Hello,

We build hot tubs and mould our own jet housings. We need a directional jet insert, the removable inner part that pushes into the housing from inside the tub, and plan on 100,000 a year.

From the face alone, by hand, the bather must aim the water at least 15° each way, turn it down to a trickle, and twist the insert out for cleaning with the pump off. Both settings must stay put. At 1 bar it should pass 45 to 65 L/min and draw in its own air; it must survive 2 bar briefly. Allow for a 150 N straight pull on the face with the pump running, 70 N at one edge, and 80 N on the nozzle, in or out. The water is 5 to 40 °C, with chlorine, bromine and ozone.

The face is 127 mm across, like our other jets, in bright metal to match the rails, but the housing's lamp must glow around the nozzle. Nothing may stick out past the face. We post spares, so keep it under 200 g.

The housing is fixed. Its mouth is 87 mm wide and 22 mm deep, down to the back of a 1.5 mm ledge with a 63.8 mm bore. Measured back from there, it is 65.4 mm wide to 52 mm, with two release ramps half a turn apart; 26.8 mm wide to 59 mm; open to the air line to 64 mm; 25.0 mm wide to 71 mm; then 23.9 mm, tapering to 23.5 mm at 100 mm. An 18 mm water inlet enters sideways at 87 mm. A slot of 75.5 to 81.5 mm diameter, ending 4 mm behind the ledge, guides a 13 mm wide stop through 120° of throttling, and 30° past a bump, where it lines up with a ramp. Fully open, the inlet lies 61° clockwise from the stop, seen from the front.

We aim at 4.50 dollars, assembled. We mould plastics and press sheet metal; we have no unscrewing moulds, and assembly is one bench, by hand, without glue.

Regards

---

The pump sets the first load. Water pressure acts on the 25.0 mm bore and pushes the insert out: 0.1 N/mm² × 491 mm² = 49 N at 1 bar, 98 N at 2 bar. A 150 N pull with the pump running makes 200 N on whatever holds the insert. For the other two pulls I take 80 N at the edge and 100 N on the nozzle.

**Throttling and holding in the same housing**

The flow could be set by a sleeve that turns inside a fixed stem. That adds a moulding and a running fit, and the face would have to turn on the body while it resists a pull. I turn the whole insert instead, and let the stem be the valve. Its port spans about 120° of the stem and the 18 mm inlet about 100°, so they part after 60 + 50 = 110°. The 120° of travel leaves 10° of lap.

The ledge is unbroken, so a bayonet has nowhere to enter, and a thread would move the insert in and out with each throttle setting. Two spring latches fit, one for each release ramp. Each is 11.6 mm wide, between slits that end 9.7 mm from its tip. The barb stands out 1.5 mm and bends in 1.2 mm to pass the ledge. On a rigid root that strains it 1.5 × 1.8 × 1.2 / 8.4² = 4.6%. Polypropylene takes 6% on a single assembly, but only about 3.6% when bent at every cleaning. The bowl gives a little and eases the root; how much has to be worked out before the tools are cut, or the slits made 1.1 mm longer. ABS, at 3%, does not qualify.

The barb's front face leans only 10°. The thrust bears about 1.5 mm outside the arm's middle and bends it outward, while the lean pushes it inward. In tip travel these compare as 1.5/2 = 0.75 to tan 10° × 9.5/3 = 0.56, so the thrust keeps the latch engaged without friction. The barb's ends are rounded to 3 mm, and climb the ramps at release. The housing's wall keeps each latch bent by 0.4 mm. That drag holds the throttle with the pump off; with it on, the ledge adds 49 N × 0.2 × 0.032 m = 0.3 Nm.

**Water and air**

A 9.5 mm throat has 71 mm². At 1 bar the water reaches 14.1 m/s, and with a coefficient of 0.9 it passes 0.90 L/s, or 54 L/min. Air enters through four slots around the throat's nozzle, about 135 mm² in all. The narrowest bore after that is 17.8 mm, 3.5 times the throat's area, which leaves room for the air. Two moulded ribs on each side of the slots run in the housing's two bores. Rubber rings would add parts, and drag at every turn, so the cost aim rules them out.

All this goes into one polypropylene moulding, the diffuser: a band for the latches, a bowl, a short barrel and the stem. Two side halves pull along the latches, so that slits, windows and air slots open their way. Two cores meet at the throat, and a slide forms the port.

**A ball that stays aimed**

The nozzle is a 38 mm ball with a spout. Its socket can't be part of the diffuser: a 41 mm cup on a 21 mm tube leaves an undercut inside the bowl that no front core can leave. So the socket is a rear cage of its own, with slides for its waist. Its feed tube runs into the diffuser, and its outer ring fills the barrel. Two clips of the diffuser wedge on a cone of this ring and drive it home; two dogs stop it turning.

The face could press on the ball from the front, but then the face's snaps would carry that force for good, and the water's thrust too. I use a front cage with eight spring fingers, 1.5 mm thick, drawn 0.6 mm into the ball. A screwed ring would need an unscrewing mould. A bead that catches by 0.5 mm snaps over a hoop of the rear cage instead, at 0.5/21.6 = 2.3% strain. It also strips straight off its core. Both cages are polypropylene; the ball is ABS, so that unlike plastics rub.

The ball tilts 18°, where the spout meets the edge of the opening in the face. The spout's tip lies 7.5 mm inside the front plane when straight and 6 mm when fully tilted, with about 15 mm left beside it for a finger.

**A metal face that lets light through**

The visible ring has about 12,200 mm² of surface. Cast in stainless steel with 2 mm walls it would weigh 195 g, which uses up nearly the whole allowance. Plated plastic would need its middle masked for the lamp. I draw a cover of 0.5 mm stainless 316, 49 g, with a 76.6 mm hole, over a face of tinted translucent ABS. Four tabs fold into notches in the face's rim, so there is no glue, and the tabs carry the hand's turn. Grade 316 stands chlorides better than the cheaper 304.

The face, or escutcheon, has a 3 mm dish and a cup deep enough for the spout. A collar on the cup's back enters the diffuser, and four lugs snap into its windows by 0.75 mm. A tongue rooted at the cup's floor would be only about 4.5 mm long and strained 12%. I root the tongues in the collar's far rim: 1.5 × 1.9 × 0.75 / 11.7² = 1.6%, against 3% for ABS. A pull on the face then pushes each tongue toward its root, outside its middle, and so further into its window.

A pull at the face's edge can put 80 × 95/61 = 125 N on one snap. With bars 2.2 mm deep in front of the windows, one would hold only 30 × (2.8 × 2.2²/6) / (13.6/8) = 40 N before the bars yield, and lugs that catch by 0.6 mm would press on them with 125 / (10.6 × 0.4) = 29 N/mm². So the bars are 4.2 mm deep, which stresses them to (125 × 13.6/8) / (2.8 × 4.2²/6) = 26 N/mm², and the lugs press on them with 125 / (10.6 × 0.55) = 21 N/mm². Polypropylene yields at about 30. The tongues are 1.9 mm thick at the root and see 125 × 1.5 / (10 × 1.9²/6) + 125 / (10 × 1.9) = 38 N/mm², where ABS yields at about 40. Both yield values are for room temperature.
 A tapered key takes the torque before the lugs touch the windows' sides. The stop for the housing's slot is a tab on the cup's back. Four forked slides form lugs and slots, and the gate hides under the cover.

**Putting it together**

At 100,000 a year each piece earns its own tool, and nothing is bought but granules and coil. On the bench:

1. Lay the cover in a nest, press the face in and fold the tabs.
2. Lay the ball in the rear cage and snap the front cage on, at any angle.
3. Push this unit into the diffuser, turning it until it drops on the dogs, then on until the clips spring over the ring. Off the dogs it stands 4 mm proud, so the mistake shows.
4. Line up the key and press the face on by hand.

**Check against the request**

- By hand, without glue or unscrewing moulds: met.
- Glow around the nozzle: to be tested with the lamp; inside the cover's hole the cup is bare translucent ABS.
- Face 127 mm, in bright metal: met. Mass under 200 g: met, about 155 g.
- Fit in the housing: met on nominal sizes; the stem ends 3 mm short of its end. The stem has only about 0.07 mm of room all round and the ribs none, so the tolerances of both mouldings still have to be added up.
- Aim of 15°: met, 18° all round. Nothing past the face: met, at least 6 mm inside.
- 45 to 65 L/min: met by calculation, 54 L/min. Own air: to be tested.
- Down to a trickle: to be tested. The gap of about 0.07 mm round the inlet leaves 4 mm², some 6% of the throat.
- Aim stays put: to be tested. I estimate that it takes 11 N at the tip to move a new one, and 4 N once the fingers relax; the jet asks for 2 N at most.
- Throttle stays put, and release by hand: to be tested in a housing.
- 2 bar, and the 150 N pull with the pump running: to be tested warm. The latches may take a set from the 1.2 mm bend. Their hold doesn't rest on preload, but the drag with the pump off will fade.
- 70 N at one edge: met by calculation at room temperature; not shown at 40 °C, and to be tested warm. If the face heels over the far side of the band, the nearest snap sees 70 × 95/61 = 109 N, which puts 23 N/mm² on its bar and 33 on its tongue. Polypropylene softens in warm water, which thins the bars' margin, and ABS loses some strength too. Check both against their grades' yield at 40 °C before the tools are cut, and deepen the bars or thicken the tongues if they fall short.
- 80 N on the nozzle: to be tested. One spot is tight: the square ledge that backs up the clips is only 0.5 mm wide. The spout's root is rounded to 1 mm, because a sharp corner would raise the stress there.
- Water treatment: materials chosen for it; to be tested by soaking.
- 4.50 dollars: not costed. One-piece diffuser, moulded springs and seals, thin drawn steel and snap assembly all serve it.

design.py (build123d, millimetres) builds the pieces and their assembly, and ends with product, the parts list, where each made piece names the folder of its shop programs. Its other words: bodies: what moves as one, the first standing still; joins: how the copies of a body hold; joints: a tree, each at 0 in the pose drawn; holds_by: the pair that keeps a setting, or hand, or load; flexible: thin and springy; stops: copies that meet at the end of a range; order: each copy with the way it comes from, and how far; show: about six seconds of the product at work; stands: false if it is held, hung or bolted down; mounted: what a wall, door or bench holds; set: formed after fitting; spins: how it spins; part_of: the larger machine; limbs: a latch, tab or flap that bends as part of its piece; yearly: how many are made in a year; spec: the ratings, loads, sizes and flows of such a product.

FILE: design.py
"""Spa jet insert, 5 inch, directional. Every piece is built about z, which runs back from the face; profiles are (radius, z)."""
from math import asin, cos, degrees, radians, sin, sqrt, tan

from build123d import *


PLAY, SNUG, EASE = 0.2, 0.05, 0.1  # between mouldings that pass, and that locate each other; draft over a short wall
SQUARE, DIAGONAL, LATCH_AT = (0, 90, 180, 270), (45, 135, 225, 315), (90, 270)

# Cover
FACE_R, CROWN, CONE, SHEET = 63.5, 11, 30, 0.5
CROWN_AT = (FACE_R - CROWN, CROWN)
TAB_W, TAB_R, TAB_BEND, TAB_RELIEF = 4.5, 60.2, 0.5, 1
LEDGE_Z, LEDGE_BEND, MOUTH_R = 10.2, 1.5, 38.3  # a flat inner lip, pierced flush with the cup

# Escutcheon
DISH_WALL, RIM_Z, RIM_GAP, NOTCH_W = 3, 12.3, 0.25, TAB_W + 2 * PLAY
RIM_R = FACE_R - SHEET - RIM_GAP
GATE_AT, GATE_FLAT = 180, 0.6  # the gate's scar is sunk in a flat of the rim, as on the ball
CUP_R, CUP_WALL, CUP_CORNER, CUP_FROM, CUP_Z = 40.5, 2.5, 4, 16, 30
PAD_R, PAD_Z = 32, 32.6
RELEASE_AT, RELEASE_W, RELEASE_Z = 270, 13, 38
COLLAR_WALL, COLLAR_Z, COLLAR_EASE, LUG_W, LUG_CATCH = 2.2, 53, 0.15, 10.6, 0.75
TONGUE_Z, TONGUE_SLIT, SLIT_X = 49, 1.5, 15  # each lug ends a spring tongue, which is rooted in the collar's rim and points at the pad
GUARD_R, GUARD_WALL, GUARD_Z = 18.5, 1.5, 36.4
KEY_AT, KEY_W, KEY_Z, KEY_DRAFT = 180, 3, 39.5, 3  # sets the release tab to the port, and carries the throttle's torque

# Diffuser. Stem, ribs, latches and release tab mate with the maker's own wall housing, in which the whole insert turns to throttle
WALL, BAND_WALL, BAND_R, BAND_Z, CREASE_Z = 1.8, 2.8, 31.6, 34.8, 48.3
BAND_BORE = BAND_R - BAND_WALL
WINDOW_Z = BAND_Z + 2  # leaves a deep bar in each ear, so that one snap alone holds a pull at the face's edge
LUG_Z = WINDOW_Z + PLAY / 2  # the lugs' square faces stand just behind the ears
BOWL_R, CENTRE_Z = 31.5, 45.5
GAP_W, WINDOW_H, WINDOW_X, WINDOW_FROM, WINDOW_CORNER = 26.5, 2.2, 15.8, 32.5, 0.4
LATCH_W, LATCH_SLIT, LATCH_Z, BARB, BARB_L, BARB_RAMP = 11.6, 1.5, 44.5, 1.5, 3.6, 1.7
BARB_LEAN, BARB_CREST = 10, 0.3  # the barb's face is near square: the water's thrust presses the latch outward, so it holds without friction
BARB_CAM, RELEASE_TURN = 3, 30  # the barb's round ends are release cams: turned so far past open, they climb two ramps in the housing's groove, flush with its ledge
LEDGE_PLAY, LATCH_PRELOAD = 0.3, 0.4  # the housing's ledge clears the band; the groove behind it bears on the barbs' crests and keeps the latches bent, and that drag keeps the throttle set
CLIP_W, CLIP_SLIT, CLIP_FROM, CLIP_Z = 12, 3.2, 61.8, 70
CLIP_CATCH, CLIP_CONE, CLIP_LEDGE = 1, 40, 0.5  # the clips wedge on a cone of the rear cage's ring and drive it home; a square ledge behind it takes a hard pull
DOG_AT, DOG_W, DOG_H, DOG_DRAFT = (0, 180), 4, 4, 15  # two dogs in the seat keep the rear cage from turning
BARREL_R, BARREL_Z, SEAT_Z = 21.4, 81.7, 80.2
SEAT_R = BARREL_R - WALL - 2 * EASE
STEP_R, STEP_Z, NECK_R, NECK_Z = 19.7, 86.5, 12.8, 93.5
WAIST_R, STEM_R, END_R, END_WALL, LENGTH = 11.8, 11.9, 11.7, 1.2, 131.5
RIB, RIBS = 1, [(12.4, 89.3), (12.4, 92.5), (11.5, 100.4), (11.5, 103.5)]
AIR_Z, AIR_H, BRIDGE_W = 93.7, 3.3, 5.4
PORT_AT, PORT_Z, PORT_W, PORT_TAPER, LIP, LIP_L = -29, 110, 23, 12, 0.5, 4
THROTTLE = 120  # the turn from open to shut
INLET_R, VENTURI_R, VENTURI_Z = 10.2, 9.3, 107.5
THROAT_D, NOZZLE_Z, NOZZLE_WALL, MIX_R, GUTTER_Z = 9.5, 93, 1.3, 10, 102  # 3/8 inch venturi, 14 US gpm at 1 bar

# Nozzle unit, with z from the ball's centre
BALL_R, BALL_WALL, BALL_BACK, BALL_FLAT, BALL_GATE, TILT = 19, 3.5, 9.5, 0.1, 0.4, 18
SPOUT_R, SPOUT_WALL, SPOUT_L, TIP_BORE, TIP_ROUND = 12, 2.4, 38, 9.2, 1
CAGE_WALL, LIP_CLEAR = 1.5, 3
FINGERS, FINGER_SLIT, PINCH = 8, 2, 0.6  # the front cage's spring fingers press the ball into its socket and keep the aim; drawn unbent, PINCH into the ball
HOOP_R, HOOP_FROM, HOOP_TO, BEAD, SKIRT_L = 21.6, 1.5, 4.5, 0.5, 7  # the front cage's bead snaps over the rear cage's hoop at any angle
TUBE_R, TUBE_FROM, TUBE_TO = 10.5, 6, 42.5
SOCKET_R = BALL_R + PLAY / 2
CAGE_R = SOCKET_R + CAGE_WALL
SKIRT_BORE, FLANGE_Z = HOOP_R + SNUG, HOOP_FROM - CAGE_WALL
ROOT_R, ROOT_Z, TIP_R = SOCKET_R + PLAY, FLANGE_Z - 1, BALL_R - PINCH
TUBE_BORE = TUBE_R - CAGE_WALL - EASE
RING_R, RING_TO = SEAT_R + EASE - SNUG, SEAT_Z - CENTRE_Z
CLIP_R = RING_R - CLIP_CATCH
RING_FROM = CLIP_Z - CENTRE_Z + CLIP_CATCH + EASE  # a clip's tip swings rearward almost as far as outward


def polar(radius, angle, centre=(0, 0)):
    return centre[0] + radius * cos(radians(angle)), centre[1] + radius * sin(radians(angle))


def leg(radius, side):
    """The other side of a right triangle in a sphere."""
    return sqrt(radius**2 - side**2)


def profile(*corners):
    """A closed sketch through the axis. (r, z, radius) is a rounded corner; a lone number is the radius of a clockwise arc to the next corner."""
    with BuildSketch() as sketch:
        with BuildLine():
            here, arc = corners[0][:2], None
            for corner in (*corners[1:], corners[0]):
                if isinstance(corner, tuple):
                    RadiusArc(here, corner[:2], arc) if arc else Line(here, corner[:2])
                    here, arc = corner[:2], None
                else:
                    arc = corner
        make_face()
        for r, z, radius in (c for c in corners if isinstance(c, tuple) and len(c) == 3):
            fillet(sketch.vertices().sort_by_distance((r, z, 0))[0], radius)
    return Plane.XZ * sketch.sketch


def ring(*corners):
    with BuildPart() as part:
        revolve(profile(*corners), Axis.Z)
    return part.part


def pattern(whole, width, angles, draft=0, corner=0):
    """Lengths of a ring, of this width, at these angles about the axis. With draft they narrow toward the rear."""
    box = whole.bounding_box()
    with BuildPart() as part:
        with BuildSketch(Plane.YZ) as outline:
            with Locations((0, box.center().Z)):
                Trapezoid(width, box.size.Z + (0 if corner else 1), 90 - draft)
            if corner:
                fillet(outline.vertices().group_by(Axis.Y)[-1], corner)
        extrude(amount=box.size.X)
        add(whole, mode=Mode.INTERSECT)
    return [part.part.rotate(Axis.Z, angle) for angle in angles]


def gate_flat(radius, z):
    """Cuts a flat in which a gate's scar lies sunk, with draft both ways from the parting at z."""
    with BuildPart() as part:
        extrude(profile((radius, z), (radius - 2 * EASE, z + 6), (radius + 2, z + 6), (radius + 2, z - 6), (radius - 2 * EASE, z - 6)), amount=12, both=True)
    return part.part.rotate(Axis.Z, GATE_AT)


def dish(depth, end):
    """The line of the face, so deep under its polished skin: from the rim over the crown and down the cone to z = end."""
    radius = CROWN - depth
    r, z = polar(radius, CONE - 180, CROWN_AT)
    return [polar(radius, 0, CROWN_AT), radius, (r, z), (r - (end - z) * tan(radians(CONE)), end)]


def skin(depth):
    """The same line, on to the flat lip round the cup's mouth."""
    *line, corner = dish(depth, LEDGE_Z + depth)
    return [*line, (*corner, LEDGE_BEND + depth), (MOUTH_R, LEDGE_Z + depth)]


def backward(line):
    return [c if isinstance(c, tuple) else -c for c in reversed(line)]


def make_cover(folded=True):
    inside, edge, under = FACE_R - SHEET, RIM_Z - PLAY, CROWN + TAB_BEND
    tip = CROWN + radians(90) * (TAB_BEND + SHEET / 2) + inside - TAB_BEND - TAB_R
    straight = ring((inside, CROWN), (FACE_R, CROWN), (FACE_R, tip), (inside, tip))
    bent = ring((inside, CROWN), (FACE_R, CROWN), -TAB_BEND - SHEET, (inside - TAB_BEND, under + SHEET),
                (TAB_R, under + SHEET), (TAB_R, under), (inside - TAB_BEND, under), TAB_BEND)
    with BuildPart() as cover:
        revolve(profile((FACE_R, edge), *skin(0), *backward(skin(SHEET)), (inside, edge)), Axis.Z)
        # Four tabs, cut free of the skirt and folded into the escutcheon's notches
        with Locations((0, 0, CROWN)), PolarLocations(FACE_R, len(SQUARE)):
            Box(4, TAB_W + 2 * TAB_RELIEF, 2, align=(Align.CENTER, Align.CENTER, Align.MIN), mode=Mode.SUBTRACT)
        add(pattern(bent if folded else straight, TAB_W, SQUARE))
    return cover.part


def opening(z):
    """The cone that the fully tilted spout sweeps; it is the spout's stop."""
    return (CENTRE_Z - z) * tan(radians(TILT)) + SPOUT_R / cos(radians(TILT)), z


def make_escutcheon():
    bore, collar, inside = CUP_R - CUP_WALL, BAND_BORE - SNUG, FACE_R - SHEET
    floor, pad = CUP_Z - 1.8, PAD_Z - CUP_WALL
    with BuildPart() as face:
        revolve(profile(
            (RIM_R, RIM_Z), (RIM_R, CROWN - RIM_GAP), RIM_R - CROWN_AT[0], (CROWN_AT[0], SHEET), *skin(SHEET)[1:],  # seat of the cover
            (bore, floor, CUP_CORNER - CUP_WALL), (PAD_R, pad), (*opening(pad), 0.6), opening(PAD_Z),  # inside of the cup
            (collar - COLLAR_WALL, PAD_Z, 0.6), (collar - COLLAR_WALL + COLLAR_EASE, COLLAR_Z), (collar - 2 * COLLAR_EASE, COLLAR_Z, 0.6), (collar, PAD_Z),  # collar
            (PAD_R, PAD_Z), (CUP_R, CUP_Z, CUP_CORNER), (CUP_R + 2 * EASE, CUP_FROM),  # outside of the cup
            *backward(dish(SHEET + DISH_WALL, CUP_FROM)), (inside - DISH_WALL + EASE, RIM_Z)), Axis.Z)  # back of the dish
        add(gate_flat(RIM_R - GATE_FLAT, CROWN), mode=Mode.SUBTRACT)
        # Notches for the cover's tabs
        notch = ring((inside, CROWN), (inside, RIM_Z + 1), (TAB_R - 2, RIM_Z + 1), (TAB_R - 2, CROWN + TAB_BEND),
                     (inside - TAB_BEND, CROWN + TAB_BEND), TAB_BEND)
        add(pattern(notch, NOTCH_W, DIAGONAL), mode=Mode.SUBTRACT)
        # Barbed lugs for the diffuser's windows; their bevelled edge lets them swing in behind the ears
        crest = BAND_BORE + LUG_CATCH
        lug = ring((collar - 1, LUG_Z), (crest - PLAY, LUG_Z), (crest, LUG_Z + EASE), (crest, LUG_Z + 0.4),
                   (collar - PLAY, WINDOW_Z + WINDOW_H + EASE), (collar - 1, WINDOW_Z + WINDOW_H + EASE))
        add(pattern(lug, LUG_W, DIAGONAL))
        # Slots along the slides' pull free the tongues: each bends inward under its ear, and a pull on the face leans it into the window
        with BuildSketch(*(Plane.YZ.rotated((0, 0, angle)).offset(BAND_R) for angle in SQUARE)) as slot:
            with Locations((SLIT_X, PAD_Z)):
                Rectangle(TONGUE_SLIT, TONGUE_Z - PAD_Z, align=(Align.CENTER, Align.MIN))
                Rectangle(BAND_R / sqrt(2) - SLIT_X, LUG_Z - PAD_Z, align=Align.MIN)
            fillet(slot.vertices().group_by(Axis.Y)[-1], 0.7)
            mirror(about=Plane.YZ)
        extrude(amount=GUARD_R - BAND_R, mode=Mode.SUBTRACT)
        # Release tab, which runs in a slot of the housing
        release = ring((bore + EASE, floor), (CUP_R, CUP_Z - CUP_CORNER), (CUP_R - 2 * EASE, RELEASE_Z), (bore + 3 * EASE, RELEASE_Z))
        add(pattern(release, RELEASE_W, [RELEASE_AT], draft=1, corner=2.5))
        # Key, and gaps in the collar that let the latches bend inward
        key = ring((collar - 1, PAD_Z), (BAND_R, PAD_Z), (BAND_R - 2 * EASE, KEY_Z), (collar - 1, KEY_Z))
        add(pattern(key, KEY_W, [KEY_AT], draft=KEY_DRAFT, corner=0.8))
        with BuildSketch(Plane.XZ), Locations((0, PAD_Z)):
            Trapezoid(LATCH_W + 2 * LATCH_SLIT, COLLAR_Z - PAD_Z + 1, 93, align=(Align.CENTER, Align.MIN))
        extrude(amount=BAND_R, both=True, mode=Mode.SUBTRACT)
        # Guard ring, which stops the front cage's fingers from opening too far when the spout is pulled
        add(ring((GUARD_R - EASE, PAD_Z), (GUARD_R + GUARD_WALL - EASE, PAD_Z), (GUARD_R + GUARD_WALL - 2 * EASE, GUARD_Z, 0.3), (GUARD_R, GUARD_Z, 0.8)))
    return face.part


def bowl_room():
    """The diffuser's inside, from its rim to the venturi's lip."""
    inner, step, band = BOWL_R - WALL, STEP_Z - WALL, BAND_BORE - 2 * EASE
    # The band is thinned behind the latches
    relief = ring((band - 1, PAD_Z), (BAND_R - WALL + 1.5 * EASE, PAD_Z), (BAND_R - WALL, LATCH_Z + 0.5, 2), (band - 1, LATCH_Z + 4))
    return ring(
        (0, PAD_Z), (BAND_BORE, PAD_Z), (BAND_BORE, BAND_Z), (band, CENTRE_Z + leg(inner, band)), -inner,  # band and bowl
        (SEAT_R + EASE, CENTRE_Z + leg(inner, SEAT_R + EASE)), (SEAT_R, SEAT_Z, 0.4), (STEP_R - WALL, SEAT_Z),  # seat of the rear cage
        (STEP_R - WALL - EASE, step, 0.8), (TUBE_R, step, 1), (TUBE_R - SNUG, RIBS[0][1]),  # socket that seals on its tube
        (MIX_R + EASE, AIR_Z - 1), (MIX_R, GUTTER_Z, 0.5), (MIX_R - 1.2, GUTTER_Z, 0.5),  # mixing room
        (THROAT_D / 2 + NOZZLE_WALL, NOZZLE_Z), (0, NOZZLE_Z)) + pattern(relief, LATCH_W + LATCH_SLIT, LATCH_AT, draft=1)


def stem_room():
    """The water's way from the stem's end through the venturi."""
    return ring((0, NOZZLE_Z), (THROAT_D / 2, NOZZLE_Z), (THROAT_D / 2 + EASE / 2, NOZZLE_Z + 1.5, 3), (VENTURI_R, VENTURI_Z),
                (INLET_R, VENTURI_Z, 0.5), (END_R - END_WALL, LENGTH), (0, LENGTH))


def port():
    """The U-shaped water port, drawn on the plane that touches the stem; its sides close in toward the bore."""
    half, lip, past = PORT_W / 2, LENGTH - LIP_L, LENGTH + 5
    with BuildPart() as part:
        with BuildSketch(Plane.YZ.offset(STEM_R)):
            with BuildLine():
                Polyline((-half, PORT_Z + half), (-half, lip - 2), (LIP - half, lip), (LIP - half, past),
                         (half - LIP, past), (half - LIP, lip), (half, lip - 2), (half, PORT_Z + half))
                ThreePointArc((half, PORT_Z + half), (0, PORT_Z), (-half, PORT_Z + half))
            make_face()
        extrude(amount=2 - STEM_R, taper=PORT_TAPER)
    return part.part.rotate(Axis.Z, PORT_AT)


def rim_gaps():
    """The diffuser's rim is cut back between its four ears, and notched for the key."""
    with BuildPart() as part:
        with BuildSketch(*(Plane.YZ.rotated((0, 0, angle)).offset(BAND_R + 1) for angle in SQUARE)) as gap:
            with Locations((0, BAND_Z)):
                Trapezoid(GAP_W + 1, 4, 83, align=(Align.CENTER, Align.MAX))
            fillet(gap.vertices(), 0.8)
        extrude(amount=-8)
        notch = ring((BAND_BORE - 1, PAD_Z), (BAND_R + 1, PAD_Z), (BAND_R + 1, KEY_Z + PLAY), (BAND_BORE - 1, KEY_Z + PLAY))
        add(pattern(notch, KEY_W + 2 * SNUG, [KEY_AT], draft=KEY_DRAFT, corner=0.8))
    return part.part


def ear_windows():
    """The windows in the ears, with draft and rounded corners; one side of each lies along the mould's pull."""
    inner, outer, rear = BAND_BORE - 0.5, BAND_R + 0.5, WINDOW_Z + WINDOW_H
    with BuildPart() as part:
        with BuildSketch(Plane.XY.offset(PAD_Z)):
            Polygon(polar(inner - 5, WINDOW_FROM), polar(outer + 5, WINDOW_FROM), (WINDOW_X - 2 * EASE, outer + 5), (WINDOW_X + EASE, inner - 10), align=None)
        extrude(amount=KEY_Z - PAD_Z)
        add(ring((inner, WINDOW_Z), (outer, WINDOW_Z - EASE), (outer, rear + EASE), (inner, rear)), mode=Mode.INTERSECT)
        fillet(part.faces().filter_by(GeomType.PLANE).edges().filter_by(Axis.Z, reverse=True), WINDOW_CORNER)
        mirror(about=Plane.YZ)
        mirror(about=Plane.XZ)
    return part.part


def barbs():
    """The beads on the two latches: a ramp to go in, a face to hold, and rounded ends to let go."""
    crest = BAND_Z + BARB * tan(radians(BARB_LEAN))
    with BuildPart() as part:
        with BuildSketch(Plane.XY.offset(PAD_Z)):
            RectangleRounded(LATCH_W, 2 * (BAND_R + BARB + SNUG), BARB_CAM)
        extrude(amount=LATCH_Z - PAD_Z)
        add(ring((BAND_R - 0.5, BAND_Z), (BAND_R, BAND_Z), (BAND_R + BARB, crest, BARB_CREST), (BAND_R + BARB, BAND_Z + BARB_L - BARB_RAMP, 1.5),
                 (BAND_R, BAND_Z + BARB_L), (BAND_R - 0.5, BAND_Z + BARB_L)), mode=Mode.INTERSECT)
    return part.part


def on_bowl(radius, z):
    return leg(radius, z - CENTRE_Z), z


def dogs(inner, play=0):
    """The tapered dogs on the shoulder of the rear cage's seat or, with play, the notches for them."""
    with BuildPart() as part:
        with BuildSketch(*(Plane.YZ.rotated((0, 0, angle)).offset(inner) for angle in DOG_AT)) as outline, Locations((0, SEAT_Z)):
            Trapezoid(DOG_W + 2 * play, DOG_H + 2 * play, 90 - DOG_DRAFT, align=(Align.CENTER, Align.MIN), rotation=180)
            fillet(outline.vertices().group_by(Axis.Y)[0], 0.6)
        extrude(amount=SEAT_R + 1 - inner)
    return part.part


def make_diffuser():
    inner = BOWL_R - WALL
    with BuildPart() as diffuser:
        revolve(profile(
            (0, PAD_Z), (BAND_R, PAD_Z), (BAND_R, CREASE_Z),  # band
            on_bowl(BOWL_R, CREASE_Z + 0.4), -BOWL_R, (BARREL_R, CENTRE_Z + leg(BOWL_R, BARREL_R), 1),  # bowl
            (BARREL_R, BARREL_Z - 0.2, 0.8), (STEP_R, BARREL_Z), (STEP_R, STEP_Z - 0.4, 1.8),  # barrel and step
            (NECK_R, STEP_Z, 0.6), (NECK_R, NECK_Z - 0.6), (WAIST_R, NECK_Z), (WAIST_R, RIBS[2][1]),  # neck and waist
            (STEM_R, RIBS[3][1]), (END_R, LENGTH), (0, LENGTH)), Axis.Z)  # stem
        # Sealing ribs
        with BuildSketch(Plane.XZ), Locations(*RIBS):
            Circle(RIB)
        revolve(axis=Axis.Z)
        # Air slots between four bridges
        with BuildSketch(Plane.XY.offset(AIR_Z)):
            Circle(NECK_R + 2)
            Circle(MIX_R - 0.5, mode=Mode.SUBTRACT)
            with PolarLocations(0, 2, angular_range=180):
                Rectangle(4 * NECK_R, BRIDGE_W, mode=Mode.SUBTRACT)
        extrude(amount=AIR_H, mode=Mode.SUBTRACT)
        add([bowl_room(), stem_room()], mode=Mode.SUBTRACT)
        add(dogs(STEP_R - WALL + EASE))
        add(port(), mode=Mode.SUBTRACT)
        add(rim_gaps(), mode=Mode.SUBTRACT)
        add(ear_windows(), mode=Mode.SUBTRACT)
        add(barbs())
        # Slits beside the latches and the clips, and the clips' windows
        with BuildSketch(Plane.XZ):
            with Locations((0, BAND_Z)), GridLocations(LATCH_W + LATCH_SLIT, 0, 2, 1):
                RectangleRounded(LATCH_SLIT, 2 * (LATCH_Z - BAND_Z), 0.7)
            with Locations((0, CLIP_FROM)), GridLocations(CLIP_W + CLIP_SLIT, 0, 2, 1):
                RectangleRounded(CLIP_SLIT, CLIP_Z - CLIP_FROM, 1.5, align=(Align.CENTER, Align.MIN))
            with Locations((0, SEAT_Z)):
                Rectangle(CLIP_W + 2 * CLIP_SLIT, SEAT_Z - CLIP_FROM - 3, align=(Align.CENTER, Align.MAX))
        extrude(amount=2 * BAND_R, both=True, mode=Mode.SUBTRACT)
        # The clips follow the bowl inward, over the rear cage's ring
        clip = ring(on_bowl(inner, CLIP_FROM), on_bowl(BOWL_R, CLIP_FROM), -BOWL_R, on_bowl(BOWL_R, CLIP_Z),
                    (CLIP_R, CLIP_Z), (CLIP_R + EASE, CENTRE_Z + leg(inner, CLIP_R + EASE)), inner)
        add(pattern(clip, CLIP_W, LATCH_AT))
    return diffuser.part

def make_rear_cage():
    waist, bore, ramp, rise = TUBE_R + 2 * EASE, RING_R - CAGE_WALL, BEAD + PLAY, CLIP_LEDGE / tan(radians(CLIP_CONE))
    contact = CLIP_Z - SNUG - CENTRE_Z
    front, web = contact - rise, contact - rise + CAGE_WALL + 0.3
    with BuildPart() as cage:
        revolve(profile(
            (leg(SOCKET_R, HOOP_FROM), HOOP_FROM, 0.4), (HOOP_R, HOOP_FROM, 0.6), (HOOP_R, HOOP_TO - ramp), (HOOP_R - ramp, HOOP_TO),  # hoop
            (leg(CAGE_R, HOOP_TO + 0.4), HOOP_TO + 0.4, 0.6), -CAGE_R, (waist, leg(CAGE_R, waist), 0.6), (waist, front - 0.3, 0.8),  # cup and waist
            (CLIP_R - CLIP_LEDGE, front), (CLIP_R + CLIP_LEDGE, contact + rise), (CLIP_R + CLIP_LEDGE, RING_FROM),  # cone for the clips
            (RING_R, RING_FROM), (RING_R - EASE, RING_TO, 0.5), (bore, RING_TO), (bore - EASE, web, 1.5),  # ring
            (TUBE_R + EASE, web - 0.4, 0.6), (TUBE_R - EASE, TUBE_TO, 0.5), (TUBE_BORE, TUBE_TO), (TUBE_BORE + 4 * EASE, TUBE_FROM),  # feed tube
            (TUBE_R, TUBE_FROM), (waist, leg(SOCKET_R, waist), 0.5), SOCKET_R), Axis.Z)  # socket
        with Locations((0, 0, -CENTRE_Z)):
            add(dogs(bore - 1, PLAY / 2), mode=Mode.SUBTRACT)
    return cage.part


def cage_lip(radius):
    """Where the front cage ends on a sphere about the ball's centre, LIP_CLEAR degrees short of the fully tilted spout."""
    return polar(radius, degrees(asin(SPOUT_R / radius)) + TILT + LIP_CLEAR - 90)

def make_front_cage():
    skirt, bead, catch = SKIRT_BORE + CAGE_WALL, HOOP_R - BEAD, HOOP_TO - PLAY - SNUG
    with BuildPart() as cage:
        revolve(profile(
            (ROOT_R + 2 * EASE, HOOP_FROM), (ROOT_R, ROOT_Z), BALL_R, (*cage_lip(TIP_R), 0.4), (*cage_lip(TIP_R + CAGE_WALL), 0.3),  # fingers
            -BALL_R - CAGE_WALL, (ROOT_R + CAGE_WALL, ROOT_Z), (ROOT_R + CAGE_WALL + SNUG, FLANGE_Z, 0.4),
            (skirt - EASE, FLANGE_Z, 1), (skirt + EASE, SKIRT_L), (SKIRT_BORE + PLAY, SKIRT_L),  # skirt
            (bead, catch + 0.5), (bead, catch), (SKIRT_BORE, catch - BEAD - SNUG), (SKIRT_BORE, HOOP_FROM, 0.4)), Axis.Z)  # bead, ramped to draw tight
        # Slits between the fingers
        with BuildSketch(*(Plane.YZ.rotated((0, 0, 360 * (k + 0.5) / FINGERS)) for k in range(FINGERS))) as slit, Locations((0, ROOT_Z + 0.3)):
            Trapezoid(FINGER_SLIT, 12, 88.5, align=(Align.CENTER, Align.MAX))
            fillet(slit.vertices().group_by(Axis.Y)[-1], 0.6)
        extrude(amount=skirt, mode=Mode.SUBTRACT)
    return cage.part


def make_eyeball():
    inner, flat, bore, neck = BALL_R - BALL_WALL, BALL_R - BALL_FLAT, SPOUT_R - SPOUT_WALL, -leg(BALL_R, SPOUT_R)
    with BuildPart() as eyeball:
        revolve(profile(
            (TIP_BORE, -SPOUT_L, TIP_ROUND), (TIP_BORE + SPOUT_WALL, -SPOUT_L, TIP_ROUND), (SPOUT_R, neck, 1),  # spout, rounded at its root
            -BALL_R, (flat, -leg(BALL_R, flat)), (flat, leg(BALL_R, flat)),  # ball, with a flat that keeps the parting line off the seats
            -BALL_R, (leg(BALL_R, BALL_BACK), BALL_BACK, 0.4),
            (inner + EASE, BALL_BACK), polar(inner, -2), inner, (bore, -leg(inner, bore), 4)), Axis.Z)  # bell mouth
        add(gate_flat(BALL_R - BALL_GATE, 0), mode=Mode.SUBTRACT)
    return eyeball.part


PLACE = Plane((0, 0, FACE_R), x_dir=(0, -1, 1), z_dir=(1, 0, 0)).location

if __name__ == "__main__":
    nozzle = PLACE * Pos(0, 0, CENTRE_Z)
    assembly = Compound(children=[
        PLACE * make_diffuser(),  # Diffuser-1
        PLACE * make_escutcheon(),  # Escutcheon-1
        PLACE * Rot(0, 0, DIAGONAL[0]) * make_cover(),  # Cover-1
        nozzle * make_rear_cage(),  # Rear cage-1
        nozzle * make_front_cage(),  # Front cage-1
        nozzle * make_eyeball(),  # Eyeball-1
    ])

FRONT, REAR = [-1, 0, 0], [1, 0, 0]
OUTLET = [CENTRE_Z - SPOUT_L + 2, 0, FACE_R]
# The housing's ledge and release ramps, not a finger, bend the latches. The bowl gives with them, so they turn about a line behind the slits' ends
PIVOT_Z, CREST_Z = LATCH_Z + 1, BAND_Z + 1.3
LATCH_BEND, LATCH_SEATED = (round(degrees(travel / (PIVOT_Z - CREST_Z)), 1) for travel in (BARB - LEDGE_PLAY, LATCH_PRELOAD))
product = {
    "name": "Spa jet insert",
    "yearly": 100000,
    "part_of": "hot tub",
    "stands": False,
    "mounted": ["Diffuser-1"],  # latched in the tub's housing, but free to turn there
    "pieces": {
        "Diffuser": {"folder": "diffuser", "material": "PP", "finish": "#e4e2de plastic"},
        "Escutcheon": {"folder": "escutcheon", "material": "ABS", "finish": "#6a6e88 translucent plastic"},  # the clear grade, MABS, tinted
        "Cover": {"folder": "cover", "material": "stainless steel 316", "finish": "polished stainless steel", "set": True},
        "Rear cage": {"folder": "rear_cage", "material": "PP", "finish": "#3c3c46 plastic"},
        "Front cage": {"folder": "front_cage", "material": "PP", "finish": "#3c3c46 plastic", "flexible": True},  # a snap-on crown of spring fingers
        "Eyeball": {"folder": "eyeball", "material": "ABS", "finish": "#4c4d58 plastic"},
    },
    "bodies": {"insert": ["Diffuser-1", "Escutcheon-1", "Cover-1", "Rear cage-1", "Front cage-1"], "eyeball": ["Eyeball-1"]},
    "joins": [["Cover-1", "Escutcheon-1", "stake"],  # four tabs are folded over the rim, not upset
              ["Escutcheon-1", "Diffuser-1", "snap"], ["Rear cage-1", "Diffuser-1", "snap"], ["Front cage-1", "Rear cage-1", "snap"]],
    "spins": {"axis": FRONT, "at": [0, 0, FACE_R]},  # the whole insert is turned by hand in the housing, whose stops allow it THROTTLE degrees
    "joints": [{"name": "aim", "type": "ball", "on": "insert", "moves": "eyeball", "at": [CENTRE_Z, 0, FACE_R], "axis": FRONT,
                "range": [-TILT, TILT], "holds_by": ["Front cage-1", "Eyeball-1"]}],  # tilt and lean together stay within a cone of TILT degrees
    "stops": [{"joint": joint, "at": at, "between": ["Eyeball-1", "Escutcheon-1"]} for joint in ("aim.tilt", "aim.lean") for at in (-TILT, TILT)],
    "limbs": [{"name": name, "of": "Diffuser-1", "at": (PLACE * Pos(0, side * (BAND_R - WALL / 2), PIVOT_Z)).position, "axis": [0, side, -side], "range": [0, LATCH_BEND],
               "box": [[-LATCH_W / 2 - PLAY, side * BAND_R - 3, BAND_Z - 1], [LATCH_W / 2 + PLAY, side * BAND_R + 3, LATCH_Z]]}
              for name, side in (("near latch", 1), ("far latch", -1))],
    "order": [
        {"group": "face", "steps": [{"put": ["Cover-1"]}, {"put": ["Escutcheon-1"], "from": REAR, "travel": 20}]},
        {"group": "nozzle", "steps": [{"put": ["Rear cage-1"]}, {"put": ["Eyeball-1"], "from": FRONT, "travel": 15},
                                      {"put": ["Front cage-1"], "from": FRONT, "travel": 50}]},
        {"put": ["Diffuser-1"]},
        {"put": ["@nozzle"], "from": FRONT, "travel": 60},
        {"put": ["@face"], "from": FRONT, "travel": 40},
    ],
    "show": [
        {"move": {"near latch": LATCH_BEND, "far latch": LATCH_BEND}, "seconds": 0.5}, {"move": {"near latch": LATCH_SEATED, "far latch": LATCH_SEATED}, "seconds": 0.2},
        {"move": {"spin": THROTTLE}, "seconds": 1}, {"move": {"spin": 0}, "seconds": 1},
        {"move": {"aim.tilt": TILT}, "seconds": 0.6}, {"move": {"aim.tilt": -TILT}, "seconds": 0.9},
        {"move": {"aim.tilt": 0, "aim.lean": TILT}, "seconds": 0.7}, {"move": {"aim.lean": -TILT}, "seconds": 0.9}, {"move": {"aim.lean": 0}, "seconds": 0.5},
        {"move": {"spin": -RELEASE_TURN, "near latch": LATCH_BEND, "far latch": LATCH_BEND}, "seconds": 0.3}, {"move": {"spin": 0, "near latch": 0, "far latch": 0}, "seconds": 0.2},
    ],
    "spec": {
        "size": [LENGTH, 2 * FACE_R, 2 * FACE_R], "grams": 155, "use": "hot tub, wet", "celsius": [5, 40],
        "flows": [{"of": "water", "bar": 1, "in": [PORT_Z - 2, 0, FACE_R], "out": OUTLET, "bore": THROAT_D - PLAY},  # the stem shuts it against the housing's inlet
                  {"of": "air", "bar": 0.1, "in": [AIR_Z + AIR_H / 2, -MIX_R, FACE_R], "out": OUTLET, "bore": 3}],  # sucked in by the venturi, not fed
        # Twice the working pressure, which only the stem sees; a pull on the cover's edge; a straight pull on the face, against the latches; a hand on the spout
        "loads": [{"in": "Diffuser-1", "bar": 2}, {"on": "Cover-1", "newtons": 80, "way": FRONT}, {"on": "Escutcheon-1", "newtons": 200, "way": FRONT},
                  {"on": "Eyeball-1", "newtons": 100, "way": FRONT}, {"on": "Eyeball-1", "newtons": 100, "way": REAR}],
    },
}
